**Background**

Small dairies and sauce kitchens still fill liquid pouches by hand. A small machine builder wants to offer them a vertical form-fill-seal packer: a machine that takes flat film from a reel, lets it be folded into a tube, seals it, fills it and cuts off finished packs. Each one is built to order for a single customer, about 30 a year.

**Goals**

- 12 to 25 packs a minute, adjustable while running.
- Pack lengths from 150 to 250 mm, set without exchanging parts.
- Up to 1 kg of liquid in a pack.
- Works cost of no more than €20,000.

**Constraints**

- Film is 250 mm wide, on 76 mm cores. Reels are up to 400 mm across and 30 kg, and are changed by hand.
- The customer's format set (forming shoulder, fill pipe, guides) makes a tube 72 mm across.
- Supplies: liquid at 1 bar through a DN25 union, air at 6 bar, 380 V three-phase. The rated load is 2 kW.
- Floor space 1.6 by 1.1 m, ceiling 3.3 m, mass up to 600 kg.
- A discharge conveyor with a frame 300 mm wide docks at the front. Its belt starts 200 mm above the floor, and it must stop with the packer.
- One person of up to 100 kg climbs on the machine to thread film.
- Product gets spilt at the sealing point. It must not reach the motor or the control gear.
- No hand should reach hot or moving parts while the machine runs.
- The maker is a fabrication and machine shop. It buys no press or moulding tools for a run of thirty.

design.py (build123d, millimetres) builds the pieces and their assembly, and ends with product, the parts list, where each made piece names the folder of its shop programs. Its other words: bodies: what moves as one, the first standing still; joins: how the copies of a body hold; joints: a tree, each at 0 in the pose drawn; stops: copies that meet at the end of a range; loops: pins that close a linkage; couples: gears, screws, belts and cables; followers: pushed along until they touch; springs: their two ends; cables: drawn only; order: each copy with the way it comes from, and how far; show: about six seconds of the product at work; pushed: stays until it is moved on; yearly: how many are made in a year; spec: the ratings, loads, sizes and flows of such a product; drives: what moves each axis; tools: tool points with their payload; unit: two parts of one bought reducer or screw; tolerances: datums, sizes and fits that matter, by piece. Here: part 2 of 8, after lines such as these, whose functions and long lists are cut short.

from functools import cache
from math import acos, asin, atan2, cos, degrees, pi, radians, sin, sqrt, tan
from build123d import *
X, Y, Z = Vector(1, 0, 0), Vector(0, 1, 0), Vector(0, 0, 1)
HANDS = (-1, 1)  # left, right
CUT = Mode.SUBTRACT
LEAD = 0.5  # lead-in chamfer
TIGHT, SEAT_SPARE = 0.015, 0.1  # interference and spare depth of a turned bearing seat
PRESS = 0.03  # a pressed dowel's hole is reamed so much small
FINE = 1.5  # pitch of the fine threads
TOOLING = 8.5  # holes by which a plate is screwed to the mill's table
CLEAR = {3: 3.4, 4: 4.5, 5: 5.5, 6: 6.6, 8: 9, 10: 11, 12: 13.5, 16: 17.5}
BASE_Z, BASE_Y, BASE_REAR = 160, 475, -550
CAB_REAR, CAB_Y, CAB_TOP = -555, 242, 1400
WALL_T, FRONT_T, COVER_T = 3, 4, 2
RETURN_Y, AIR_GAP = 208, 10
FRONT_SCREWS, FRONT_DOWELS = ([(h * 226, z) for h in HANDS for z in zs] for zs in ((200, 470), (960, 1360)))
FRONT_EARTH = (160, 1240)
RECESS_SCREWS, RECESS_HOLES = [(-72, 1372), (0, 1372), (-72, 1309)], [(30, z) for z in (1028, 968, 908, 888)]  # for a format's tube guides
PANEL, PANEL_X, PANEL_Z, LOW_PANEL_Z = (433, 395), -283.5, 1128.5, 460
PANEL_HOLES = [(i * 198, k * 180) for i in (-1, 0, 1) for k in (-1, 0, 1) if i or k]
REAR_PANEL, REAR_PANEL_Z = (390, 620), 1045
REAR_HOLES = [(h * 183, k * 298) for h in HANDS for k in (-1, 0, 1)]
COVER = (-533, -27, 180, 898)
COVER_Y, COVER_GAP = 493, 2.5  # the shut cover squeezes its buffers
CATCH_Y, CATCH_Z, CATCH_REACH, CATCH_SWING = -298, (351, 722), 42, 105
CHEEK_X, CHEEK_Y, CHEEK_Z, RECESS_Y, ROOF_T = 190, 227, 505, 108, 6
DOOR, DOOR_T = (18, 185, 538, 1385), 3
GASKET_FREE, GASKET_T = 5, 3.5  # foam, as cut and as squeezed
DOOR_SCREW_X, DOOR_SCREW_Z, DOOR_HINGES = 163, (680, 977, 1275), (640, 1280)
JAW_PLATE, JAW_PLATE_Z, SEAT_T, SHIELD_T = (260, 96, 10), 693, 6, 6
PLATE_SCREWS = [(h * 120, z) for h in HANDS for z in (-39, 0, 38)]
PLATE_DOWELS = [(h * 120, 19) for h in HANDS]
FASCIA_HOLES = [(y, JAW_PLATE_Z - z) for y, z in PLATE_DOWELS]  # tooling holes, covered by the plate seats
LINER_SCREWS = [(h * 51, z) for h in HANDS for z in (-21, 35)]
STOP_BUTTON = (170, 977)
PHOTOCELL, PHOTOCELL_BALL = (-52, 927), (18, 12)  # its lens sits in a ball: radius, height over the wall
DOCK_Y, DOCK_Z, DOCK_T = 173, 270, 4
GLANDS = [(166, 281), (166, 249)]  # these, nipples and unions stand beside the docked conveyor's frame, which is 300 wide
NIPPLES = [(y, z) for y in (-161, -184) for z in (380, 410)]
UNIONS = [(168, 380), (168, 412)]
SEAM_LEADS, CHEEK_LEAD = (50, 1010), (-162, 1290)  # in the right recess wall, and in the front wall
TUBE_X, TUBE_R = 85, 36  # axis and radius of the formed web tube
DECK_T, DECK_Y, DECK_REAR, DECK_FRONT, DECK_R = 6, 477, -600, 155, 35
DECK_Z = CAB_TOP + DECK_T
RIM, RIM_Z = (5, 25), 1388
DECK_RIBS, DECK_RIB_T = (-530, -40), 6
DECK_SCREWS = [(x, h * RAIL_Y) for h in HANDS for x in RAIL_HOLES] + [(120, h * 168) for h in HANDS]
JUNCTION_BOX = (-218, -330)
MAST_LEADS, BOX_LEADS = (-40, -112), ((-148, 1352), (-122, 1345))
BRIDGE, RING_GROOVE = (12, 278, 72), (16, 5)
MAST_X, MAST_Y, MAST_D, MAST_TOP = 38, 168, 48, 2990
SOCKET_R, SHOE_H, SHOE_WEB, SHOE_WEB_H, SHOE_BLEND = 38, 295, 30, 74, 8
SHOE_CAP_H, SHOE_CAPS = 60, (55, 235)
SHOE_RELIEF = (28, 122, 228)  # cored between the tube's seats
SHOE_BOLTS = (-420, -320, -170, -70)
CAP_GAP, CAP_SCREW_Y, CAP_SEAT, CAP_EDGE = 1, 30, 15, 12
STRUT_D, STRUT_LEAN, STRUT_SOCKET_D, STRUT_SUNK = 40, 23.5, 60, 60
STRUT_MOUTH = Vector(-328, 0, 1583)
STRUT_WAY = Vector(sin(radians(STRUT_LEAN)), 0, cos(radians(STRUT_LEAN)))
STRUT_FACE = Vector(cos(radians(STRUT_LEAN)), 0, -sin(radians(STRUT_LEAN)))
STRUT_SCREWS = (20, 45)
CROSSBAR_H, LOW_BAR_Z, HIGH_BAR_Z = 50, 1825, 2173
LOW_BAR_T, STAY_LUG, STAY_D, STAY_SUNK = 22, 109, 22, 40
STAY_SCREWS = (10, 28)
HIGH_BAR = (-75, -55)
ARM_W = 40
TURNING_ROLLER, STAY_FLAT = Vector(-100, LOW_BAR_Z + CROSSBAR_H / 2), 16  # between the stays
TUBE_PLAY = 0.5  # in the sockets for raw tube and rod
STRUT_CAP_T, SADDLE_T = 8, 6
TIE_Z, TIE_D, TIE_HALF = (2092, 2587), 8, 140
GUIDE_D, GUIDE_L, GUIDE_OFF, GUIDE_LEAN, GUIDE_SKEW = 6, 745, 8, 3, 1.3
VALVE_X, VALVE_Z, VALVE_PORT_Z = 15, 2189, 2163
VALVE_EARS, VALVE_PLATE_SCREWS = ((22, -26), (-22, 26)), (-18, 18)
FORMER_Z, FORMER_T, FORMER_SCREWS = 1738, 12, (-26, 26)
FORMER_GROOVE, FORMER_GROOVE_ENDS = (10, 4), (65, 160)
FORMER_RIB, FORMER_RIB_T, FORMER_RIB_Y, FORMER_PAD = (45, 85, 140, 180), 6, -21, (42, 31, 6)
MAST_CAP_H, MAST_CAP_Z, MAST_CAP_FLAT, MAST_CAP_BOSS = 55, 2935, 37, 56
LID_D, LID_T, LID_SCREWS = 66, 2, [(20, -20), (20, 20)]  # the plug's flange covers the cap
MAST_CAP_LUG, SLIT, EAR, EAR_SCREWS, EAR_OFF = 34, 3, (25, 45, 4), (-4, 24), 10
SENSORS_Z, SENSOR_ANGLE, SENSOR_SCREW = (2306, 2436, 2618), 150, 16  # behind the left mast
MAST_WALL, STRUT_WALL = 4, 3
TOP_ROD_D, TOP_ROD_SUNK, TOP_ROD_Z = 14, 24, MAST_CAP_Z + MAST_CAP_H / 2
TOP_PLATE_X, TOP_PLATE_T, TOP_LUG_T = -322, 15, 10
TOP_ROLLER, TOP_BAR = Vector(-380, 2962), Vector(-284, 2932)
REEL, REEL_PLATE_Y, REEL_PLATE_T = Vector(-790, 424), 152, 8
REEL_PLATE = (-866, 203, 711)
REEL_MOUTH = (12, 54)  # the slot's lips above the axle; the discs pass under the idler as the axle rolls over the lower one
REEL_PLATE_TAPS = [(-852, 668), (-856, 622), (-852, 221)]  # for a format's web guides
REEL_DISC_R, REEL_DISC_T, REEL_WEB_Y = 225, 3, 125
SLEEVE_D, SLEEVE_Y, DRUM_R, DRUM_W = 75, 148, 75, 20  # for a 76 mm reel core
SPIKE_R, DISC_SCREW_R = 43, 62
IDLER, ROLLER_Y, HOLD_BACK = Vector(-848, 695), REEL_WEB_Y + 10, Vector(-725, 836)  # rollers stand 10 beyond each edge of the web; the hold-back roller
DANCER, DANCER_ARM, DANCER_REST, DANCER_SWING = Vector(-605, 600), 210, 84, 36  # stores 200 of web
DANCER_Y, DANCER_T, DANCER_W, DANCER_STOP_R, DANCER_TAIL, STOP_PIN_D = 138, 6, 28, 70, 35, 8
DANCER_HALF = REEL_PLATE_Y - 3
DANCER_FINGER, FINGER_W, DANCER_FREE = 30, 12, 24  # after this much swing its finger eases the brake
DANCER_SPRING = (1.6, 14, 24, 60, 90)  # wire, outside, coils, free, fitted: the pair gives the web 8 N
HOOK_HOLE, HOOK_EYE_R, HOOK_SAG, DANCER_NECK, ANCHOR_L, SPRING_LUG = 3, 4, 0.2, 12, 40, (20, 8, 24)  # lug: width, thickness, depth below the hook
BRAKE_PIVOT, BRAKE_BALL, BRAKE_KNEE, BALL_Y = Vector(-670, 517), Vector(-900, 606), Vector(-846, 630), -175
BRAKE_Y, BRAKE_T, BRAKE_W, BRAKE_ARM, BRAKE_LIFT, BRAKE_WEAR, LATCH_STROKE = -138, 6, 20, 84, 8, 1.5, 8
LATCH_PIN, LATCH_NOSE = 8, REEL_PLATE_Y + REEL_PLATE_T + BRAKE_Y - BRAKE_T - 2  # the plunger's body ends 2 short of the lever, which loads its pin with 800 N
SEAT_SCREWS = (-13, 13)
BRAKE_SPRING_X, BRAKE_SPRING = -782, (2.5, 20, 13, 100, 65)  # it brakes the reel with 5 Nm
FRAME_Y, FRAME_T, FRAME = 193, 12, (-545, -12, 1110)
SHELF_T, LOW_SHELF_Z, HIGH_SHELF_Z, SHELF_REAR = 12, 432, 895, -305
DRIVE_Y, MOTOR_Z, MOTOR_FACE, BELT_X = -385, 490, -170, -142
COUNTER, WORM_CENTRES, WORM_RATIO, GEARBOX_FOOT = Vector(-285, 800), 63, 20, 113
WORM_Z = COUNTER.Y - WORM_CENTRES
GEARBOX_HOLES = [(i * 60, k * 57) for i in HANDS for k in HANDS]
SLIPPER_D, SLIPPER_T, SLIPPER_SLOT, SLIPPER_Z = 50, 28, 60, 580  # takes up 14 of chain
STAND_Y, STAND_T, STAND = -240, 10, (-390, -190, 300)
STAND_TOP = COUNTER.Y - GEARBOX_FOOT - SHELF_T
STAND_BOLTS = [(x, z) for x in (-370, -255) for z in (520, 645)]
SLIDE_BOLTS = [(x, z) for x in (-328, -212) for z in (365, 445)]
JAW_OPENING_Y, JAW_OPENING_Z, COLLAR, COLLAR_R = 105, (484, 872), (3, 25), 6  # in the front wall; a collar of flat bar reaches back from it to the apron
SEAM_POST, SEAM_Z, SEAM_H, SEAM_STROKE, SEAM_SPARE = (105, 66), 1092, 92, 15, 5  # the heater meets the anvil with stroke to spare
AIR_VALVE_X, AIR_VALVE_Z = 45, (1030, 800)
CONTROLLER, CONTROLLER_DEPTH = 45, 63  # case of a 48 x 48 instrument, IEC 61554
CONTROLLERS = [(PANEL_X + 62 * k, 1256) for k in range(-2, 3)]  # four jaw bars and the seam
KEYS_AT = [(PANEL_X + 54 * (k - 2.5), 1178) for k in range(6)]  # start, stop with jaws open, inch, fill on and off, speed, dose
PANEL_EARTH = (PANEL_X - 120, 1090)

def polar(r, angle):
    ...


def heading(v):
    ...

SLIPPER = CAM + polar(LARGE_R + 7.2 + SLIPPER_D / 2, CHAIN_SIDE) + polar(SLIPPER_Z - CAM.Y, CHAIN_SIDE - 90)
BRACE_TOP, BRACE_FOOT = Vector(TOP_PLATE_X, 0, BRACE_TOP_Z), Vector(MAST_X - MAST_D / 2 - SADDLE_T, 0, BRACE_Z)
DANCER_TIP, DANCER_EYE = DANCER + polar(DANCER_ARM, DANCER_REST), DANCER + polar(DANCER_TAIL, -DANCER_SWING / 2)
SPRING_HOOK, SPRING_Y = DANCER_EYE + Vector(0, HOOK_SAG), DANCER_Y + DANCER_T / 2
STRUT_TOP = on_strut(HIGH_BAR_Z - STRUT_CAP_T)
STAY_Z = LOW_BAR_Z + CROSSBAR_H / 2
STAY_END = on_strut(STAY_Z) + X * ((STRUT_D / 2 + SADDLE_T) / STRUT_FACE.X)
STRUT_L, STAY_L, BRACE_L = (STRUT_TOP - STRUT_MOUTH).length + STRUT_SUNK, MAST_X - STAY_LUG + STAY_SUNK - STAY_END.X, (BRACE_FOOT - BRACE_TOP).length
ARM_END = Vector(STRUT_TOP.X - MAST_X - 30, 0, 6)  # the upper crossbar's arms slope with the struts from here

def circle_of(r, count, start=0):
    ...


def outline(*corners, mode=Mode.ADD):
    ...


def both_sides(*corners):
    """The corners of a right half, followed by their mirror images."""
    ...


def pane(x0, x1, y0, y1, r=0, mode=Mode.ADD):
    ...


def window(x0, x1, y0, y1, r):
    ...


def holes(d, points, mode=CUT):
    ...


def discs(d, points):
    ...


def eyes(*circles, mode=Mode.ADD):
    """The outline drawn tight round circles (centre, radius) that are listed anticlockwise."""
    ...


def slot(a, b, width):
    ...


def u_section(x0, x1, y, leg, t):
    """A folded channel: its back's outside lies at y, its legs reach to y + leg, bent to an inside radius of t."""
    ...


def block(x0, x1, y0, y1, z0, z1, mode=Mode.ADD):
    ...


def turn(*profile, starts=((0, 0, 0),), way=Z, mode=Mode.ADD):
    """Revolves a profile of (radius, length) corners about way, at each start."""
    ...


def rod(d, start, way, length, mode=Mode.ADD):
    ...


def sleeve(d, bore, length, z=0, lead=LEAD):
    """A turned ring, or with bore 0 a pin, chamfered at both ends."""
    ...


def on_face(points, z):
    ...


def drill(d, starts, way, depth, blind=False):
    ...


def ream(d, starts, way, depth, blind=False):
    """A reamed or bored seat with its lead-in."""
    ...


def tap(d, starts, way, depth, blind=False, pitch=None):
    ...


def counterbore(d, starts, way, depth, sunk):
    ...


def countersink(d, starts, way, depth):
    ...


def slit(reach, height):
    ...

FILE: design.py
def make_wall_stiffener():
    with BuildPart() as p:
        block(-215, 215, -12.5, 12.5, 0, 5)
        tap(5, [(s * PANEL_HOLES[-1][0], 0, 5) for s in HANDS], -Z, 5)
    return p.part


def panel(size, screws):
    with BuildPart() as p:
        with BuildSketch():
            RectangleRounded(*size, 3)
            holes(CLEAR[5], screws)
        extrude(amount=COVER_T)
    return p.part


@cache
def make_access_panel():
    return panel(PANEL, PANEL_HOLES)


def make_operator_panel():
    with BuildPart() as p:
        add(make_access_panel())
        with BuildSketch():
            with Locations(*[(x - PANEL_X, z - PANEL_Z) for x, z in CONTROLLERS]):
                Rectangle(CONTROLLER + 0.4, CONTROLLER + 0.4)
            discs(22.5, [(x - PANEL_X, z - PANEL_Z) for x, z in KEYS_AT])
            discs(CLEAR[4], [Vector(PANEL_EARTH) - Vector(PANEL_X, PANEL_Z)])
        extrude(amount=COVER_T, mode=CUT)
    return p.part


def make_rear_panel():
    return panel(REAR_PANEL, REAR_HOLES)


def make_front_wall():
    half, (sill, top) = JAW_OPENING_Y, JAW_OPENING_Z
    with BuildPart() as p:
        with BuildSketch():
            outline(*both_sides((145, BASE_Z + AIR_GAP, 5), (145, BASE_Z), (CAB_Y - 5, BASE_Z), (CAB_Y - 5, CAB_TOP)))
            outline(*both_sides((half, sill, COLLAR_R), (half, top, COLLAR_R), (80, top, 6), (80, 832, 6)), mode=CUT)  # for the jaws and their leads
            for h in HANDS:
                window(h * 125, h * 200, 535, 1208, 10)  # for lift arm and carriage
            holes(14, [CHEEK_LEAD])
            holes(30.5, [PHOTOCELL])
            holes(22, GLANDS)
            holes(12.3, NIPPLES)
            holes(16.3, UNIONS)
        extrude(amount=FRONT_T)
        countersink(5, on_face(FRONT_SCREWS, FRONT_T), -Z, FRONT_T)
        ream(6 - PRESS, on_face(FRONT_DOWELS, 0), Z, FRONT_T)
        tap(4, on_face([FRONT_EARTH], 0), Z, FRONT_T)
        tap(5, on_face(RECESS_SCREWS + RECESS_HOLES, FRONT_T), -Z, FRONT_T)
    return p.part


@cache
def make_apron_collar():
    """Half of the frame behind the jaws' opening."""
    (t, depth), y, r = COLLAR, JAW_OPENING_Y, COLLAR_R
    z = (JAW_OPENING_Z[1] - JAW_OPENING_Z[0]) / 2
    with BuildPart() as p:
        with BuildSketch():
            outline((0, -z), (0, -z - t), (y + t, -z - t, r + t), (y + t, z + t, r + t), (0, z + t), (0, z), (y, z, r), (y, -z, r))
        extrude(amount=depth / 2, both=True)
    return p.part


def make_fascia():
    """Front and outer sides of both cheeks in one piece. Its own x and y are those of the front view, its face lies at z = 0."""
    with BuildPart() as p:
        with BuildSketch(Plane.XZ.offset(-CHEEK_Z)):
            u_section(-CHEEK_Y, CHEEK_Y, 0, -CHEEK_X, WALL_T)
        extrude(amount=CHEEK_Z - CAB_TOP)
        with BuildSketch():
            outline(*both_sides((91, 803, 4), (91, 910), (RECESS_Y, 910), (RECESS_Y, CAB_TOP)))
            outline(*both_sides((100, CHEEK_Z), (100, 642), (91, 642), (91, 770, 4)))
            discs(22.5, [STOP_BUTTON])
            discs(TOOLING, FASCIA_HOLES)
        extrude(amount=-WALL_T, mode=CUT)
        with BuildSketch(Plane((0, 0, -CHEEK_X), x_dir=Z, z_dir=-X)):
            pane(33, 172, 548, 906, 4)
            pane(33, 172, 946, 1377, 4)
            for z in DOOR_SCREW_Z:
                window(DOOR_SCREW_X - 10, 200, z - 10, z + 10, 4)
        extrude(amount=CHEEK_Y, both=True, mode=CUT)
        for h in HANDS:
            drill(CLEAR[5], [(h * CHEEK_Y, z, DOOR_SCREW_X - CHEEK_X) for z in DOOR_SCREW_Z], -X * h, WALL_T)
    return p.part


def recess_wall(hand):
    with BuildPart() as p:
        with BuildSketch():
            pane(0, CHEEK_X - WALL_T, CHEEK_Z, CAB_TOP - ROOF_T)
        extrude(amount=WALL_T)
        if hand < 0:
            tap(3, [(AIR_VALVE_X, z + s * 20, WALL_T) for z in AIR_VALVE_Z for s in HANDS], -Z, WALL_T)
        else:
            drill(20, [SEAM_LEADS], Z, WALL_T)
    return p.part


def make_left_recess_wall():
    return recess_wall(-1)


def make_right_recess_wall():
    return recess_wall(1)


def cheek_plate(way):
    """Lies across a cheek, between recess wall and fascia."""
    nose, inner, outer = CHEEK_X - WALL_T, RECESS_Y + WALL_T, CHEEK_Y - WALL_T
    with BuildPart() as p:
        with BuildSketch():
            outline((0, inner), (nose, inner), (nose, outer, WALL_T), (0, outer))
            if way:
                window(12, 70, inner + 6, inner + 36, 8)  # for the air lines
        extrude(amount=WALL_T)
    return p.part


@cache
def make_cheek_floor():
    return cheek_plate(False)


@cache
def make_cheek_shelf():
    return cheek_plate(True)


def make_cheek_roof():
    nose, half = CHEEK_X - WALL_T, CHEEK_Y - WALL_T
    with BuildPart() as p:
        with BuildSketch():
            outline((0, -half), (nose, -half, WALL_T), (nose, half, WALL_T), (0, half))
            holes(84, [(TUBE_X, 0)])
            slot((TUBE_X, 0), (TUBE_X + 55, 0), 14)
            holes(24.2, [SEAM_POST])
        extrude(amount=ROOF_T)
        tap(6, on_face([c for c in DECK_SCREWS if c[0] > 0], ROOF_T), -Z, ROOF_T)
    return p.part


@cache
def make_plate_seat():
    """Raised seat under each end of the jaw plate."""
    with BuildPart() as p:
        with BuildSketch():
            outline((91, -51), (132, -51, 4), (132, 76, 18), (91, 76))
        extrude(amount=SEAT_T)
        tap(5, on_face([c for c in PLATE_SCREWS if c[0] > 0], SEAT_T), -Z, SEAT_T)
        ream(4 - PRESS, on_face(PLATE_DOWELS[1:], SEAT_T), -Z, SEAT_T)
    return p.part


def make_jaw_plate():
    length, height, t = JAW_PLATE
    with BuildPart() as p:
        with BuildSketch():
            outline(*both_sides((100, 10 - height / 2, 3), (100, -height / 2), (length / 2, -height / 2, 3), (length / 2, height / 2, 3)))
        extrude(amount=t)
        counterbore(5, on_face(PLATE_SCREWS + LINER_SCREWS, t), -Z, t, 5.5)
        drill(4.1, on_face(PLATE_DOWELS, t), -Z, t)
        drill(CLEAR[4], [(h * y, z, t) for h in HANDS for y, z in ((105, 19), (52, 15), (40, 15), (52, 0), (40, 0))], -Z, t)
    return p.part


def make_heat_shield():
    """Keeps the front jaw's heat off the jaw plate"""
    with BuildPart() as p:
        with BuildSketch():
            pane(-75, 75, -33, 46, 5)
        extrude(amount=SHIELD_T)
        tap(5, on_face(LINER_SCREWS, SHIELD_T), -Z, SHIELD_T)
    return p.part


def dock_pad(glands):
    """Where the discharge conveyor is set against the cabinet."""
    with BuildPart() as p:
        with BuildSketch():
            RectangleRounded(84, 182, 3)
        extrude(amount=DOCK_T)
        if glands:
            tap(20, [(y - DOCK_Y, z - DOCK_Z, DOCK_T) for y, z in GLANDS], -Z, DOCK_T, pitch=FINE)
    return p.part


def make_dock_pad():
    return dock_pad(False)


def make_gland_pad():
    return dock_pad(True)


def make_dock_key():
    with BuildPart() as p:
        block(-12.5, 12.5, -58, 58, 0, 10)
    return p.part


@cache
def make_cheek_door():
    x0, x1, z0, z1 = DOOR
    with BuildPart() as p:
        with BuildSketch():
            pane(x0, x1, z0, z1, 3)
            holes(CLEAR[5], [(DOOR_SCREW_X, z) for z in DOOR_SCREW_Z])
        extrude(amount=DOOR_T)
    return p.part


@cache
def make_door_gasket():
    x0, x1, z0, z1 = DOOR
    with BuildPart() as p:
        with BuildSketch():
            pane(x0 + 4, x1 - 2, z0 + 1, z1 - 1, 3)
            window(x0 + 13, x1 - 11, z0 + 9, z1 - 8, 3)
            for z in DOOR_SCREW_Z:
                pane(DOOR_SCREW_X - 9, x1 - 5, z - 9, z + 9, 3)
            holes(CLEAR[5], [(DOOR_SCREW_X, z) for z in DOOR_SCREW_Z])
        extrude(amount=GASKET_FREE)
    return p.part


def tray(x0, x1, z0, z1, t, depth):
    """Four folded sides below z = 0, which meet at the corners."""
    with BuildPart() as p:
        with BuildSketch(Plane.XZ.offset(-z0 - 2 * t)):
            u_section(x0, x1, 0, -depth, t)
        extrude(amount=z0 - z1 + 4 * t)
        with BuildSketch(Plane.YZ.offset(x0 + 2 * t)):
            u_section(z0, z1, 0, -depth, t)
        extrude(amount=x1 - x0 - 4 * t)
        for x in (x0, x1 - t):
            block(x, x + t, z0, z1, -depth, -3 * t)
        for z in (z0, z1 - t):
            block(x0 + t + 0.6, x1 - t - 0.6, z, z + t, -depth, -3 * t)
    return p.part


def make_drive_cover():
    """A tray with welded corners, which are ground smooth. Its own x and y are those of the side view, its face lies at z = 0."""
    with BuildPart() as p:
        add(tray(*COVER, COVER_T, COVER_Y - CAB_Y - COVER_GAP))
        drill(22, [(COVER[1], WORM_Z, -DRIVE_Y - COVER_Y)], -X, COVER_T)  # for a hand crank on the worm shaft
        drill(CLEAR[5], [(COVER[1], z, -CATCH_Y - COVER_Y) for z in CATCH_Z], -X, COVER_T)
    return p.part


@cache
def make_cover_rib():
    with BuildPart() as p:
        block(-235, 235, -10, 10, 0, 4)
    return p.part


CATCH_STOP = polar(15, CATCH_SWING + degrees(asin((6 + 1.5) / 15)))


@cache
def make_catch_pad():
    with BuildPart() as p:
        with BuildSketch():
            pane(-22, 18, -13, 18, 4)
        extrude(amount=6)
        tap(5, [(0, 0, 6)], -Z, 6)
        ream(3 - PRESS, on_face([CATCH_STOP], 6), -Z, 6)
    return p.part


@cache
def make_catch_hook():
    """Drops over the keeper's finger, which lies above the pivot, so that a pull draws it shut."""
    r = CATCH_REACH
    with BuildPart() as p:
        with BuildSketch():
            outline((-6, -6, 5), (r - 8, -6, 2), (r - 6, 4), (r + 3.2, 4), (r + 3.2, -5, 1), (r + 10, -5, 2), (r + 10, 10, 4), (r - 10, 10, 4), (r - 16, 6), (-6, 6, 5))
            holes(6.2, [(0, 0)])
        extrude(amount=3)
    return p.part


@cache
def make_catch_keeper():
    reach = -CAB_Y - CATCH_Y - CATCH_REACH
    with BuildPart() as p:
        with BuildSketch():
            outline((1, 0), (1, -3, 1), (11, -3, 1.5), (11, 3 - reach, 1.5), (4, 3 - reach, 1), (4, -3 - reach, 1), (17, -3 - reach, 3), (17, 0))
        extrude(amount=4)
    return p.part


# Deck
def make_deck():
    with BuildPart() as p:
        with BuildSketch():
            pane(DECK_REAR, DECK_FRONT, -DECK_Y, DECK_Y, DECK_R)
            window(36, DECK_FRONT + 20, -100, 100, 15)
            holes(CLEAR[12], [(MAST_X + x, h * MAST_Y) for h in HANDS for x in SHOE_BOLTS])
            holes(38, [MAST_LEADS])
        extrude(amount=DECK_T)
        tap(5, [(JUNCTION_BOX[0] + s * 46, JUNCTION_BOX[1], 0) for s in HANDS], Z, DECK_T)
        countersink(6, on_face(DECK_SCREWS, DECK_T), -Z, DECK_T)
    return p.part


@cache
def make_deck_rim():
    """Half of the flat bar that edges the deck."""
    t, r = RIM[0], DECK_R
    with BuildPart() as p:
        with BuildSketch():
            outline(
                (DECK_FRONT, CHEEK_Y + 1), (DECK_FRONT + t, CHEEK_Y + 1), (DECK_FRONT + t, DECK_Y + t, r + t), (DECK_REAR - t, DECK_Y + t, r + t),
                (DECK_REAR - t, 0), (DECK_REAR, 0), (DECK_REAR, DECK_Y, r), (DECK_FRONT, DECK_Y, r)
            )
        extrude(amount=RIM[1] / 2, both=True)
    return p.part


@cache
def make_deck_rib():
    with BuildPart() as p:
        with BuildSketch():
            outline((CAB_Y + 6, 0), (CAB_Y + 6, -36, 4), (DECK_Y - 20, -16, 4), (DECK_Y - 20, 0))
        extrude(amount=DECK_RIB_T)
    return p.part


def make_deck_bridge():
    """Stands between the mast shoes and carries the forming ring's seat."""
    t, length, height = BRIDGE
    with BuildPart() as p:
        with BuildSketch():
            pane(-length / 2, length / 2, 0, height)
        extrude(amount=t)
        tap(6, [(h * 27, height / 2, t) for h in HANDS], -Z, t)
    return p.part


def make_ring_seat():
    (width, depth), t = RING_GROOVE, 14
    with BuildPart() as p:
        block(-38, 38, -34, 34, 0, t)
        block(-width / 2, width / 2, -34, 34, t - depth, t, CUT)
        counterbore(6, [(h * 27, 0, t) for h in HANDS], -Z, t, 6.5)
        tap(8, [(0, h * 20, t - depth) for h in HANDS], -Z, t - depth)
    return p.part


# Mast
SHOE_MOUTH = STRUT_MOUTH - Vector(MAST_X, 0, DECK_Z)


def shoe_body(stock=0):
    """The casting before it is machined, with stock on its three cut faces: two sockets joined by a drafted web."""
    foot = SHOE_MOUTH - STRUT_WAY * (SHOE_MOUTH.Z / STRUT_WAY.Z)
    neck = SHOE_MOUTH - STRUT_WAY * 25
    with BuildPart() as p:
        with BuildSketch(Plane.XZ):
            outline(
                (foot.X - 8, -20), (0, -20), (0, SHOE_H - 20), (-24, SHOE_H - 20), (-92, SHOE_WEB_H, 20), (neck.X + 12, SHOE_WEB_H, 16),
                (neck.X + 16, neck.Z - 8), (neck.X, neck.Z)
            )
        extrude(amount=SHOE_WEB / 2, both=True, taper=2)
        for d, start, way, length in (
            (2 * SOCKET_R, Z * (SHOE_H + stock), -Z, SHOE_H + 30),
            (STRUT_SOCKET_D, SHOE_MOUTH + STRUT_WAY * stock, -STRUT_WAY, (SHOE_MOUTH - foot).length + 40)
        ):
            rod(d, start, way, length)
            split(bisect_by=Plane.XY.offset(-stock))
            on_socket = lambda c: abs((c - start).cross(way).length - d / 2) < 0.01 and 1 < abs(c.Y) < SHOE_WEB / 2 + 0.01 and 1 < c.Z < start.Z - 35
            fillet([e for e in p.edges() if on_socket(e @ 0.5)], SHOE_BLEND)
    return p.part


def cap_screws(z, height):
    return [(0, h * CAP_SCREW_Y, z + k) for h in HANDS for k in (CAP_EDGE, height - CAP_EDGE)]


@cache
def make_mast_shoe():
    r, low, high = SHOE_RELIEF
    with BuildPart() as p:
        add(shoe_body())
        ream(MAST_D + TUBE_PLAY, [(TUBE_PLAY / 2, 0, SHOE_H)], -Z, SHOE_H)
        turn((0, low), (r, low, 2), (r, high, 2), (0, high), mode=CUT)
        for z in SHOE_CAPS:
            block(0, 50, -50, 50, z - 0.5, z + SHOE_CAP_H + 0.5, CUT)
            tap(6, cap_screws(z, SHOE_CAP_H), -X, 12, True)
        ream(STRUT_D + TUBE_PLAY, [SHOE_MOUTH], -STRUT_WAY, STRUT_SUNK)
        tap(8, [SHOE_MOUTH - STRUT_WAY * s - Y * (STRUT_SOCKET_D / 2) for s in STRUT_SCREWS], Y, STRUT_SOCKET_D / 2)
        tap(12, [(x, 0, 0) for x in SHOE_BOLTS], Z, 22, True)
    return p.part


def clamp_cap(height):
    with BuildPart() as p:
        with BuildSketch():
            Circle(SOCKET_R)
            Circle(MAST_D / 2, mode=CUT)
            window(-50, CAP_GAP, -50, 50, 0)
        extrude(amount=height)
        counterbore(6, [(SOCKET_R, y, z) for _, y, z in cap_screws(0, height)], -X, SOCKET_R, SOCKET_R - CAP_SEAT)
    return p.part


@cache
def make_shoe_cap():
    return clamp_cap(SHOE_CAP_H)


@cache
def make_crossbar_cap():
    return clamp_cap(CROSSBAR_H)


def tube(d, wall, length, start=0, end=0):
    """A sawn tube, or with wall 0 a bar, along z; start and end are mitres about y."""
    with BuildPart() as p:
        with BuildSketch(Plane.XY.offset(-d)):
            Circle(d / 2)
            if wall:
                Circle(d / 2 - wall, mode=CUT)
        extrude(amount=length + 2 * d)
        split(bisect_by=Plane((0, 0, 0), z_dir=(-tan(radians(start)), 0, 1)))
        split(bisect_by=Plane((0, 0, length), z_dir=(tan(radians(end)), 0, -1)))
    return p.part


def make_right_mast_tube():
    return tube(MAST_D, MAST_WALL, MAST_TOP - DECK_Z)


def make_left_mast_tube():
    way = polar(1, SENSOR_ANGLE)
    with BuildPart() as p:
        add(make_right_mast_tube())
        tap(3, [way * (MAST_D / 2) + Z * (z - DECK_Z + s * SENSOR_SCREW) for z in SENSORS_Z for s in HANDS], -way, MAST_WALL + 1)
    return p.part


@cache
def make_strut():
    return tube(STRUT_D, STRUT_WALL, STRUT_L, end=STRUT_LEAN)


@cache
def make_strut_cap():
    with BuildPart() as p:
        with BuildSketch():
            pane(-30, 30, -27, 27, 6)
        extrude(amount=STRUT_CAP_T)
        tap(8, [(0, 0, STRUT_CAP_T)], -Z, STRUT_CAP_T)
    return p.part


def crossbar_seats():
    """The half seats at both ends of a crossbar, in its sketch."""
    window(0, 60, -250, 250, 0)
    holes(MAST_D, [(0, h * MAST_Y) for h in HANDS])


def crossbar_taps():
    tap(6, [(0, h * MAST_Y + y, z) for h in HANDS for _, y, z in cap_screws(0, CROSSBAR_H)], -X, 12, True)


def round_inside_corners(sketch, r):
    """Leaves the cutter's radius in every inside corner of a sketch."""
    face = sketch.faces()[0]
    corners = [v for v in face.vertices() if sum(face.is_inside(Vector(v) + c) for c in circle_of(0.3, 24, 7)) > 13]
    fillet(corners, r)


def make_lower_crossbar():
    with BuildPart() as p:
        with BuildSketch() as s:
            pane(-LOW_BAR_T, 0, -MAST_Y, MAST_Y)
            for h in HANDS:
                discs(2 * SOCKET_R, [(0, h * MAST_Y)])
                pane(-STAY_LUG, 0, h * MAST_Y - 17, h * MAST_Y + 17, 4)
            round_inside_corners(s, 11)
            crossbar_seats()
            foot, face, rise = FORMER_PAD
            outline((-rise, -foot - 10), (0, -foot - 10), (0, -foot, 11), (rise, -face), (rise, face), (0, foot, 11), (0, foot + 10), (-rise, foot + 10))
        extrude(amount=CROSSBAR_H)
        crossbar_taps()
        for h in HANDS:
            drill(STAY_D + TUBE_PLAY, [(-STAY_LUG, h * MAST_Y, CROSSBAR_H / 2)], X, STAY_SUNK + 5, True)
            tap(6, [(x - STAY_LUG, h * (MAST_Y + 17), CROSSBAR_H / 2) for x in STAY_SCREWS], -Y * h, 17)
        tap(8, [(-LOW_BAR_T, 0, CROSSBAR_H / 2)], X, 14, True)
        tap(5, [(-LOW_BAR_T / 2, y, CROSSBAR_H) for y in FORMER_SCREWS], -Z, 11, True)
    return p.part


def make_upper_crossbar():
    strut = STRUT_TOP.X - MAST_X
    with BuildPart() as p:
        with BuildSketch() as s:
            pane(*HIGH_BAR, -MAST_Y, MAST_Y)
            for h in HANDS:
                discs(2 * SOCKET_R, [(0, h * MAST_Y)])
                pane(ARM_END.X, 0, h * MAST_Y - ARM_W / 2, h * MAST_Y + ARM_W / 2)
            round_inside_corners(s, 11)
            crossbar_seats()
        extrude(amount=CROSSBAR_H)
        split(bisect_by=Plane(ARM_END, z_dir=STRUT_FACE))
        crossbar_taps()
        counterbore(8, [(strut, h * MAST_Y, CROSSBAR_H) for h in HANDS], -Z, CROSSBAR_H, 18)
        drill(CLEAR[5], [(HIGH_BAR[0], y, VALVE_Z + 5 - HIGH_BAR_Z) for y in VALVE_PLATE_SCREWS], X, HIGH_BAR[1] - HIGH_BAR[0])
    return p.part


STAY_AXLE = TURNING_ROLLER.X - STAY_END.X


@cache
def make_stay():
    """Its two flats take the turning roller's axle and its screw."""
    with BuildPart() as p:
        add(tube(STAY_D, 0, STAY_L, start=STRUT_LEAN))
        for h in HANDS:
            block(-STAY_D, STAY_D, h * TOP_PLATE_T / 2, h * STAY_D, STAY_AXLE - STAY_FLAT / 2, STAY_AXLE + STAY_FLAT / 2, CUT)
        drill(CLEAR[6], [(0, TOP_PLATE_T / 2, STAY_AXLE)], -Y, TOP_PLATE_T)
    return p.part


def saddle(d, height):
    """Lies against a tube, under a U-bolt."""
    with BuildPart() as p:
        with BuildSketch():
            RectangleRounded(d + 24, height, 4)
            holes(CLEAR[6], [(h * (d / 2 + 3), 0) for h in HANDS])
        extrude(amount=SADDLE_T)
    return p.part


@cache
def make_strut_saddle():
    return saddle(STRUT_D, 36)


@cache
def make_mast_saddle():
    return saddle(MAST_D, 32)


@cache
def make_tie_collar():
    boss = MAST_Y - TIE_HALF + 13.5
    with BuildPart() as p:
        with BuildSketch():
            Circle(31)
            pane(-11, 11, -boss, 0, 3)
        extrude(amount=6, both=True)
        ream(MAST_D + TUBE_PLAY, [(0, 0, 6)], -Z, 12)
        drill(TIE_D, [(0, -boss, 0)], Y, 13.5, True)
        tap(5, [(11, TIE_HALF - MAST_Y - 7, 0)], -X, 11)
        tap(5, [(31, 0, 0)], -X, 10)
    return p.part


@cache
def make_cross_tie():
    return tube(TIE_D, 0, 2 * TIE_HALF)


def guide_way(hand):
    return Vector(0, hand * sin(radians(GUIDE_SKEW)), cos(radians(GUIDE_SKEW)))


def cross_clamp(hand):
    """Holds a web guide rod on a tie; the rods draw together toward the former."""
    with BuildPart() as p:
        block(-10, 15, -8, 8, -14, 14)
        ream(TIE_D, [(0, -8, 0)], Y, 16)
        ream(GUIDE_D, [X * GUIDE_OFF + guide_way(hand) * 15], -guide_way(hand), 30)
        tap(4, [(-10, 0, 0)], X, 10)
        tap(4, [(15, 0, 0)], -X, 15 - GUIDE_OFF)
    return p.part


@cache
def make_left_cross_clamp():
    return cross_clamp(-1)


@cache
def make_right_cross_clamp():
    return cross_clamp(1)


@cache
def make_web_guide_rod():
    return tube(GUIDE_D, 0, GUIDE_L)


def make_valve_plate():
    rear = MAST_X + HIGH_BAR[1] - VALVE_X
    with BuildPart() as p:
        with BuildSketch():
            pane(rear, 45, -38, 38, 2)
            slot((0, 0), (60, 0), 26)
        extrude(amount=10)
        tap(5, on_face(VALVE_EARS, 10), -Z, 10)
        tap(5, [(rear, y, 5) for y in VALVE_PLATE_SCREWS], X, 7, True)
    return p.part


SPOUT_D, SPOUT_WALL = 12, 1.5
SPOUT = (21, 24, 30)  # straight, bend radius, drop

def make_spout():
    """The long fill pipe, a format part, is pushed onto it."""
    run, r, drop = SPOUT
    with BuildPart() as p:
        with BuildLine(Plane.XZ):
            FilletPolyline((0, 0), (run + r, 0), (run + r, -r - drop), radius=r)
        with BuildSketch(Plane.YZ):
            Circle(SPOUT_D / 2)
            Circle(SPOUT_D / 2 - SPOUT_WALL, mode=CUT)
        sweep()
    return p.part


def make_former_slide():
    """Carries the guide under the shoulder, a format part, and is set for height in its slot."""
    clamp = STAY_Z - FORMER_Z
    with BuildPart() as p:
        with BuildSketch():
            outline(*both_sides((31, 0, 3), (31, 165, 10), (18, 207, 6)))
            slot((0, clamp - 25), (0, clamp + 25), 9)
        extrude(amount=FORMER_T)
        with BuildSketch(Plane.XY.offset(FORMER_T)):
            for inner, outer in zip(FORMER_GROOVE_ENDS, (0, 207)):
                eyes(((0, inner), FORMER_GROOVE[0] / 2), ((0, outer), FORMER_GROOVE[0] / 2))
        extrude(amount=-FORMER_GROOVE[1], mode=CUT)
        tap(6, [(h * 16, 62, FORMER_T) for h in HANDS], -Z, FORMER_T)
    return p.part


def make_former_rib():
    """Stiffens the slide's back, beside its clamp."""
    depth, low, high, top = FORMER_RIB
    with BuildPart() as p:
        with BuildSketch():
            outline((0, 0), (0, top), (-8, top, 3), (-depth, high, 10), (-depth, low, 10), (-8, 0, 3))
        extrude(amount=FORMER_RIB_T)
    return p.part


def make_former_shelf():
    """The format's shoulder is screwed onto it, and the tube runs down through its fork."""
    with BuildPart() as p:
        with BuildSketch():
            pane(-LOW_BAR_T + 0.5, 28, -40, 40, 3)
            holes(2 * TUBE_R + 4, [(TUBE_X - MAST_X, 0)])
        extrude(amount=8)
        countersink(5, [(-LOW_BAR_T / 2, y, 8) for y in FORMER_SCREWS], -Z, 8)
        tap(6, [(6, h * 30, 8) for h in HANDS], -Z, 8)
    return p.part


@cache
def make_mast_cap():
    """A slit clamp, drawn as the right-hand one; turned over, it is the left."""
    half = MAST_CAP_H / 2
    with BuildPart() as p:
        with BuildSketch() as s:
            eyes(((0, 0), 34), ((-12, 4 - MAST_CAP_FLAT), 4), ((29, 4 - MAST_CAP_FLAT), 4))
            pane(-MAST_CAP_BOSS, 0, -14, 14, 4)
            pane(-14, 14, 0, MAST_CAP_LUG + 9, 4)
            round_inside_corners(s, 6.5)
        extrude(amount=half, both=True)
        ream(MAST_D, [(0, 0, half)], -Z, MAST_CAP_H)
        slit(60, MAST_CAP_H)
        for k in HANDS:
            counterbore(6, [(30, MAST_CAP_LUG, k * 15)], -X, 30, 20)
            tap(6, [(0, MAST_CAP_LUG, k * 15)], -X, 20)
            tap(4, on_face(LID_SCREWS, k * half), -Z * k, 9.5, True)
        drill(TOP_ROD_D + TUBE_PLAY, [(-MAST_CAP_BOSS, 0, 0)], X, TOP_ROD_SUNK + 1, True)
        tap(6, [(9 - MAST_CAP_BOSS, 14, 0)], -Y, 14)
        tap(4, [(x, -MAST_CAP_FLAT, 0) for x in EAR_SCREWS], Y, 7.5, True)
    return p.part


@cache
def make_mast_plug():
    with BuildPart() as p:
        turn((0, -12), (19.2, -12), (19.7, -11), (19.7, 0), (LID_D / 2, 0), (LID_D / 2, LID_T), (8, LID_T), (8, 9), (7, 10), (0, 10))
        drill(CLEAR[4], on_face(LID_SCREWS, LID_T), -Z, LID_T)
    return p.part


EAR_HOLES = [x - EAR_OFF for x in EAR_SCREWS]


@cache
def make_cap_ear():
    """An angle on which the format's top guide is laid."""
    w, h, t = EAR
    with BuildPart() as p:
        with BuildSketch(Plane.YZ):
            outline((0, 0), (w, 0), (w, t), (t, t), (t, h), (0, h))
        extrude(amount=47, both=True)
        drill(CLEAR[4], [(x, t, 25) for x in EAR_HOLES], -Y, t)
    return p.part


@cache
def make_ear_pad():
    with BuildPart() as p:
        with BuildSketch():
            RectangleRounded(80, 30, 3)
            slot((0, 8), (0, 20), 10)  # the top guide's axle drops in here
        extrude(amount=6)
        countersink(4, [(x, 0, 6) for x in EAR_HOLES], -Z, 6)
    return p.part


@cache
def make_top_rod():
    return tube(TOP_ROD_D, 0, MAST_X - MAST_CAP_BOSS + TOP_ROD_SUNK - TOP_PLATE_X)


BRACE_SLOPE = degrees(atan2(BRACE_TOP.Z - BRACE_FOOT.Z, BRACE_FOOT.X - BRACE_TOP.X))


@cache
def make_top_brace():
    return tube(TOP_ROD_D, 0, BRACE_L, -BRACE_SLOPE, -BRACE_SLOPE)


@cache
def make_top_plate():
    with BuildPart() as p:
        with BuildSketch():
            outline((TOP_PLATE_X, 2890, 3), (TOP_PLATE_X, 2988, 3), (-400, 2982, 4), (-400, 2938, 6), (-336, 2890, 4))
        extrude(amount=TOP_PLATE_T)
        drill(CLEAR[6], on_face([TOP_ROLLER], TOP_PLATE_T), -Z, TOP_PLATE_T)
    return p.part


@cache
def make_top_lug():
    with BuildPart() as p:
        with BuildSketch():
            pane(-345, -272, 2880, 2952, 3)
        extrude(amount=TOP_LUG_T)
        drill(CLEAR[5], [(TOP_BAR.X, TOP_BAR.Y + k * 10, TOP_LUG_T) for k in HANDS], -Z, TOP_LUG_T)
    return p.part


TOP_INNER = MAST_Y - TOP_PLATE_T / 2


def make_top_bar():
    """Slotted for the web's edge guides."""
    half = TOP_INNER - TOP_LUG_T
    with BuildPart() as p:
        with BuildSketch():
            pane(-half, half, -20, 20)
            slot((-115, 0), (115, 0), 16)
        extrude(amount=10)
        for h in HANDS:
            tap(5, [(h * half, k * 10, 5) for k in HANDS], -X * h, 12, True)
    return p.part


# Reel holder and rollers
def beside(pivot, r, angle, gap):
    """The centre of a pin at r from a pivot that lies gap from a lever's middle; anticlockwise of it if gap is positive."""
    return pivot + polar(r, angle + degrees(asin(gap / r)))


STOP_PINS = [
    *(beside(DANCER, DANCER_STOP_R, a, s * (DANCER_W + STOP_PIN_D) / 2) for a, s in zip((DANCER_REST, DANCER_REST + DANCER_SWING), HANDS)),
    beside(BRAKE_PIVOT, 55, 180 - BRAKE_LIFT, -(BRAKE_W + STOP_PIN_D) / 2),
    beside(BRAKE_PIVOT, 75, 180 + BRAKE_WEAR, (BRAKE_W + STOP_PIN_D) / 2),  # carries the brake lever while the reel is out
]
BRAKE_LATCH = beside(BRAKE_PIVOT, 42, 180 - BRAKE_LIFT, (BRAKE_W + LATCH_PIN) / 2 + 0.2)
SEAT_SCREWS_AT = [(BRAKE_SPRING_X + x, BRAKE_PIVOT.Y + BRAKE_W / 2 + BRAKE_SPRING[4] + 8) for x in SEAT_SCREWS]


def reel_plate(hand):
    rear, low, high = REEL_PLATE
    x, z, t = HOLD_BACK.X, HOLD_BACK.Y + 18, REEL_PLATE_T
    with BuildPart() as p:
        with BuildSketch():
            outline(
                (CAB_REAR, low), (CAB_REAR, high), (x + 20, high, 10), (x + 20, z, 12), (x - 18, z, 12), (x - 18, high, 10), (rear, high, 12),
                (rear, REEL.Y + REEL_MOUTH[1], 4), (REEL.X + 10.2, REEL.Y + 20, 4), (REEL.X + 10.2, REEL.Y - 10.2, 10), (REEL.X - 10.2, REEL.Y - 10.2, 10),
                (REEL.X - 10.2, REEL.Y + 2, 1), (rear, REEL.Y + REEL_MOUTH[0], 4), (rear, low, 12)
            )
            holes(CLEAR[8], [IDLER, DANCER, HOLD_BACK])
        extrude(amount=t)
        if hand < 0:
            drill(CLEAR[6], on_face(SEAT_SCREWS_AT, t), -Z, t)
            ream(STOP_PIN_D - PRESS, on_face(STOP_PINS, t), -Z, t)
            ream(16, on_face([BRAKE_PIVOT], t), -Z, t)
            tap(5, on_face(REEL_PLATE_TAPS, t), -Z, t)
            tap(16, on_face([BRAKE_LATCH], t), -Z, t, pitch=FINE)
    return p.part


def make_left_reel_plate():
    return reel_plate(-1)


def make_right_reel_plate():
    return reel_plate(1)


def axle(d, half, screw):
    """A fixed axle with a tapped hole in each end."""
    with BuildPart() as p:
        sleeve(d, 0, 2 * half, -half)
        for h in HANDS:
            tap(screw, [(0, 0, h * half)], -Z * h, 2 * screw + 2, True)
    return p.part


def spacer(d, bore, length):
    with BuildPart() as p:
        sleeve(d, bore, length, lead=0.3)
    return p.part


def roller(d, bore, half, bearing, tight=TIGHT):
    """A tube with a bearing seat in each end; bearing is (bore, outside, width)."""
    r, b, s, w = d / 2, bore / 2, (bearing[1] - tight) / 2, bearing[2] + SEAT_SPARE
    end = [(r, half - LEAD), (r - LEAD, half), (s + 0.3, half), (s, half - 0.3), (s, half - w), (max(b, s - 2), half - w)]
    if b < s - 2:  # the shoulder keeps clear of the inner ring
        end += [(s - 2, half - w - 2), (b, half - w - 2)]
    with BuildPart() as p:
        turn(*end, *[(u, -v) for u, v in reversed(end)])
    return p.part


IDLER_BORE, TOP_BORE, SLEEVE_BORE, TUBE_BORE, DANCER_BORE = 32, 19, 43, 30, 17
B6204, B6202, B6801 = (20, 47, 14), (15, 35, 11), (12, 21, 5)
FREEWHEEL_SEAT = (B6202[0] + 0.01, ROLLER_Y - B6202[2], ROLLER_Y)  # diameter, from, to: the freewheel CSK 15 carries its torque by its fits, m5 on the axle
IDLER_TIGHT = 0.04  # and P6 in the thin light-alloy tube, which so keeps its grip when warm


REEL_AXLE_END = REEL_PLATE_Y + REEL_PLATE_T


def make_reel_axle():
    """The left knob clamps plate, spacer and inner ring against a shoulder; the right one seats on the axle's end and leaves its plate free."""
    r, shoulder = B6204[0] / 2, SLEEVE_Y - B6204[2]
    ends = (REEL_AXLE_END + 1.5, REEL_AXLE_END - 1)
    right, left = ([(13, shoulder - LEAD), (13 - LEAD, shoulder), (r, shoulder), (r, half - LEAD), (r - LEAD, half), (0, half)] for half in ends)
    with BuildPart() as p:
        turn(*left, *[(u, -v) for u, v in reversed(right)])
        for h, half in zip(HANDS, ends):
            tap(10, [(0, 0, h * half)], -Z * h, 25, True)
    return p.part


def make_reel_sleeve():
    return roller(SLEEVE_D, SLEEVE_BORE, SLEEVE_Y, B6204)


def make_reel_spacer():
    """Pressed on at the left only, so that the spindle drops in with side play."""
    return spacer(27, B6204[0] - 0.02, REEL_PLATE_Y - SLEEVE_Y)


SPIKES, DISC_SCREWS = circle_of(SPIKE_R, 3, 30), circle_of(DISC_SCREW_R, 3, 90)


@cache
def make_reel_disc():
    """Of light alloy, so that a nearly empty reel starts with a light pull."""
    with BuildPart() as p:
        with BuildSketch():
            Circle(REEL_DISC_R)
            Circle(SLEEVE_D / 2 + 0.5, mode=CUT)
        extrude(amount=REEL_DISC_T)
        drill(CLEAR[6], SPIKES, Z, REEL_DISC_T)
        countersink(4, DISC_SCREWS, Z, REEL_DISC_T)
    return p.part


@cache
def make_reel_drum():
    """Hub of a disc, whose three spikes bite into the core; the left one is also the brake drum"""
    r, b = DRUM_R, (SLEEVE_D + 0.1) / 2
    with BuildPart() as p:
        turn((r - LEAD, 0), (r, LEAD), (r, DRUM_W - 3), (r - 3, DRUM_W), (b + LEAD, DRUM_W), (b, DRUM_W - LEAD), (b, LEAD), (b + LEAD, 0))
        tap(8, [(r, 0, 8)], -X, r - 30)
        tap(6, SPIKES, Z, DRUM_W)
        tap(4, DISC_SCREWS, Z, 9, True)
    return p.part


@cache
def make_reel_knob():
    with BuildPart() as p:
        turn((0, 0), (24, 0), (25, 1), (25, 12), (22, 15), (0, 15))
        tap(10, [(0, 0, 15)], -Z, 15)
    return p.part


@cache
def make_idler():
    return roller(40, IDLER_BORE, ROLLER_Y, B6202, IDLER_TIGHT)


@cache
def make_idler_axle():
    """The raised seat at its left end grips the hold-back's freewheel, or locates the plain idler."""
    d, start, end = FREEWHEEL_SEAT
    with BuildPart() as p:
        add(axle(B6202[0], REEL_PLATE_Y, 8))
        turn((d / 2 - 1, start), (d / 2, start), (d / 2, end), (d / 2 - 1, end))
    return p.part


@cache
def make_idler_spacer():
    return spacer(20, 15.1, REEL_PLATE_Y - ROLLER_Y)


def make_dancer_axle():
    return axle(B6202[0], DANCER_Y, 6)


@cache
def make_dancer_spacer():
    return spacer(20, 15.1, DANCER_Y - ROLLER_Y)


def make_dancer_tube():
    """Ties both arms; its two seats are reamed in line after welding."""
    with BuildPart() as p:
        sleeve(25, DANCER_BORE, 2 * DANCER_HALF, -DANCER_HALF)
        for h in HANDS:
            ream(19, [(0, 0, h * DANCER_HALF)], -Z * h, 16, True)
    return p.part


FINGER_WAY = heading(BRAKE_PIVOT - DANCER)  # where the finger points as it meets the brake lever


def dancer_arm(hand):
    """Stands upright; a spring on its tail draws the web into a loop between idler and hold-back roller"""
    tip, eye, w = (DANCER_ARM, 0), polar(DANCER_TAIL, heading(DANCER_EYE - DANCER) - DANCER_REST), FINGER_W / 2
    neck = eye + polar(DANCER_NECK, 90 - DANCER_REST)
    with BuildPart() as p:
        with BuildSketch():
            eyes(((0, 0), DANCER_W / 2), (tip, DANCER_W / 2))
            eyes(((0, 0), 18), (neck, w))
            eyes((neck, HOOK_EYE_R), (eye, HOOK_EYE_R))
            if hand < 0:
                eyes(((0, 0), w), (polar(DANCER_FINGER, FINGER_WAY - DANCER_REST - DANCER_FREE), w))
            holes(25.3, [(0, 0)])
        extrude(amount=DANCER_T)
        drill(HOOK_HOLE, [eye], Z, DANCER_T)
        countersink(6, on_face([tip], DANCER_T * (hand < 0)), Z * hand, DANCER_T)
    return p.part


def make_left_dancer_arm():
    return dancer_arm(-1)


def make_right_dancer_arm():
    return dancer_arm(1)


@cache
def make_dancer_spring():
    return coil_spring(*DANCER_SPRING)


@cache
def make_spring_lug():
    """Welded inside a reel plate"""
    width, t, _ = SPRING_LUG
    with BuildPart() as p:
        with BuildSketch():
            outline(*both_sides((width / 2, -9, 6), (width / 2, REEL_PLATE_Y - SPRING_Y)))
        extrude(amount=t)
        tap(6, [(0, 0, t)], -Z, t)
    return p.part


@cache
def make_spring_anchor():
    """The spring hooks through its cross hole, at z = 0; screwed up or down, it sets the web's tension."""
    with BuildPart() as p:
        sleeve(6, 0, ANCHOR_L, HOOK_EYE_R - ANCHOR_L)
        drill(HOOK_HOLE, [(0, -3, 0)], Y, 6)
    return p.part


@cache
def make_top_roller():
    return roller(25, TOP_BORE, ROLLER_Y, B6801)


def make_top_axle():
    return axle(B6801[0], TOP_INNER, 6)


@cache
def make_top_spacer():
    return spacer(14.5, 12.1, TOP_INNER - ROLLER_Y)


BRAKE_SHOE = Vector(REEL.X, BRAKE_PIVOT.Y) - BRAKE_PIVOT


def make_brake_lever():
    """A spring presses its pad on the drum; the dancer's finger eases it, and the ball lifts it off."""
    knee, ball, w = BRAKE_KNEE - BRAKE_PIVOT, BRAKE_BALL - BRAKE_PIVOT, BRAKE_W / 2
    spring, finger = BRAKE_SPRING_X - BRAKE_PIVOT.X, DANCER + polar(DANCER_FINGER, FINGER_WAY) - BRAKE_PIVOT
    arm = beside(Vector(), finger.length, heading(finger), -FINGER_W).normalized() * BRAKE_ARM
    with BuildPart() as p:
        with BuildSketch():
            eyes(((0, 0), w), (BRAKE_SHOE - Vector(16, 0), w))
            eyes(((0, 0), FINGER_W / 2), (arm, FINGER_W / 2))
            eyes(((0, 0), w + 2), (arm * 0.7 + polar(2, heading(arm) - 90), FINGER_W / 2))
            eyes((BRAKE_SHOE - Vector(16, 0), 9), (knee, 6))
            eyes((knee, 6), (ball, 5.5))
            pane(spring - 7, spring + 7, 0, w + 12, 2)
        extrude(amount=BRAKE_T)
        tap(8, [(0, 0, BRAKE_T)], -Z, BRAKE_T)
        tap(6, on_face([ball], BRAKE_T), -Z, BRAKE_T)
    return p.part


def make_brake_pad():
    """Friction lining"""
    with BuildPart() as p:
        with BuildSketch():
            pane(-18, 18, DRUM_R - 5, BRAKE_PIVOT.Y - BRAKE_W / 2 - REEL.Y)
            Circle(DRUM_R, mode=CUT)
        extrude(amount=BRAKE_T)
    return p.part


def make_brake_spring_seat():
    """Screwed to the left reel plate"""
    y = REEL_PLATE_Y + BRAKE_Y - BRAKE_T / 2
    with BuildPart() as p:
        block(-20, 20, -y, 20 - y, 0, 16)
        ream(12 - PRESS, [(0, 0, 16)], -Z, 16)
        tap(6, [(x, -y, 8) for x in SEAT_SCREWS], Y, 20)
    return p.part


def coil_spring(wire, outside, coils, free, fitted):
    with BuildPart() as p:
        with BuildSketch():
            Circle(outside / 2)
            Circle(outside / 2 - wire, mode=CUT)
        extrude(amount=fitted)
    return p.part


def make_brake_spring():
    return coil_spring(*BRAKE_SPRING)


# Drive stand
def make_stand_plate():
    x0, x1, low = STAND
    with BuildPart() as p:
        with BuildSketch():
            outline((x0, STAND_TOP), (x0, 480, 20), (x0 + 40, low, 10), (x1, low, 10), (x1, STAND_TOP))
            holes(CLEAR[10], STAND_BOLTS)
            slot(SLIPPER, SLIPPER + X * SLIPPER_SLOT, CLEAR[10])
        extrude(amount=STAND_T)
        tap(8, on_face(SLIDE_BOLTS, STAND_T), -Z, STAND_T)
    return p.part


@cache
def make_stand_spacer():
    return spacer(30, CLEAR[10], -STAND_Y - FRAME_Y - FRAME_T)


def make_gearbox_shelf():
    with BuildPart() as p:
        with BuildSketch():
            outline((STAND[0], STAND_Y), (STAND[0], DRIVE_Y - 75, 15), (STAND[1], DRIVE_Y - 75, 15), (STAND[1], STAND_Y))
        extrude(amount=SHELF_T)
        tap(8, [(COUNTER.X + x, DRIVE_Y + y, SHELF_T) for x, y in GEARBOX_HOLES], -Z, SHELF_T)
    return p.part


@cache
def make_stand_gusset():
    with BuildPart() as p:
        with BuildSketch():
            outline((0, -8), (8, 0), (170, 0), (170, -10), (12, -62), (0, -62))
        extrude(amount=STAND_T)
    return p.part
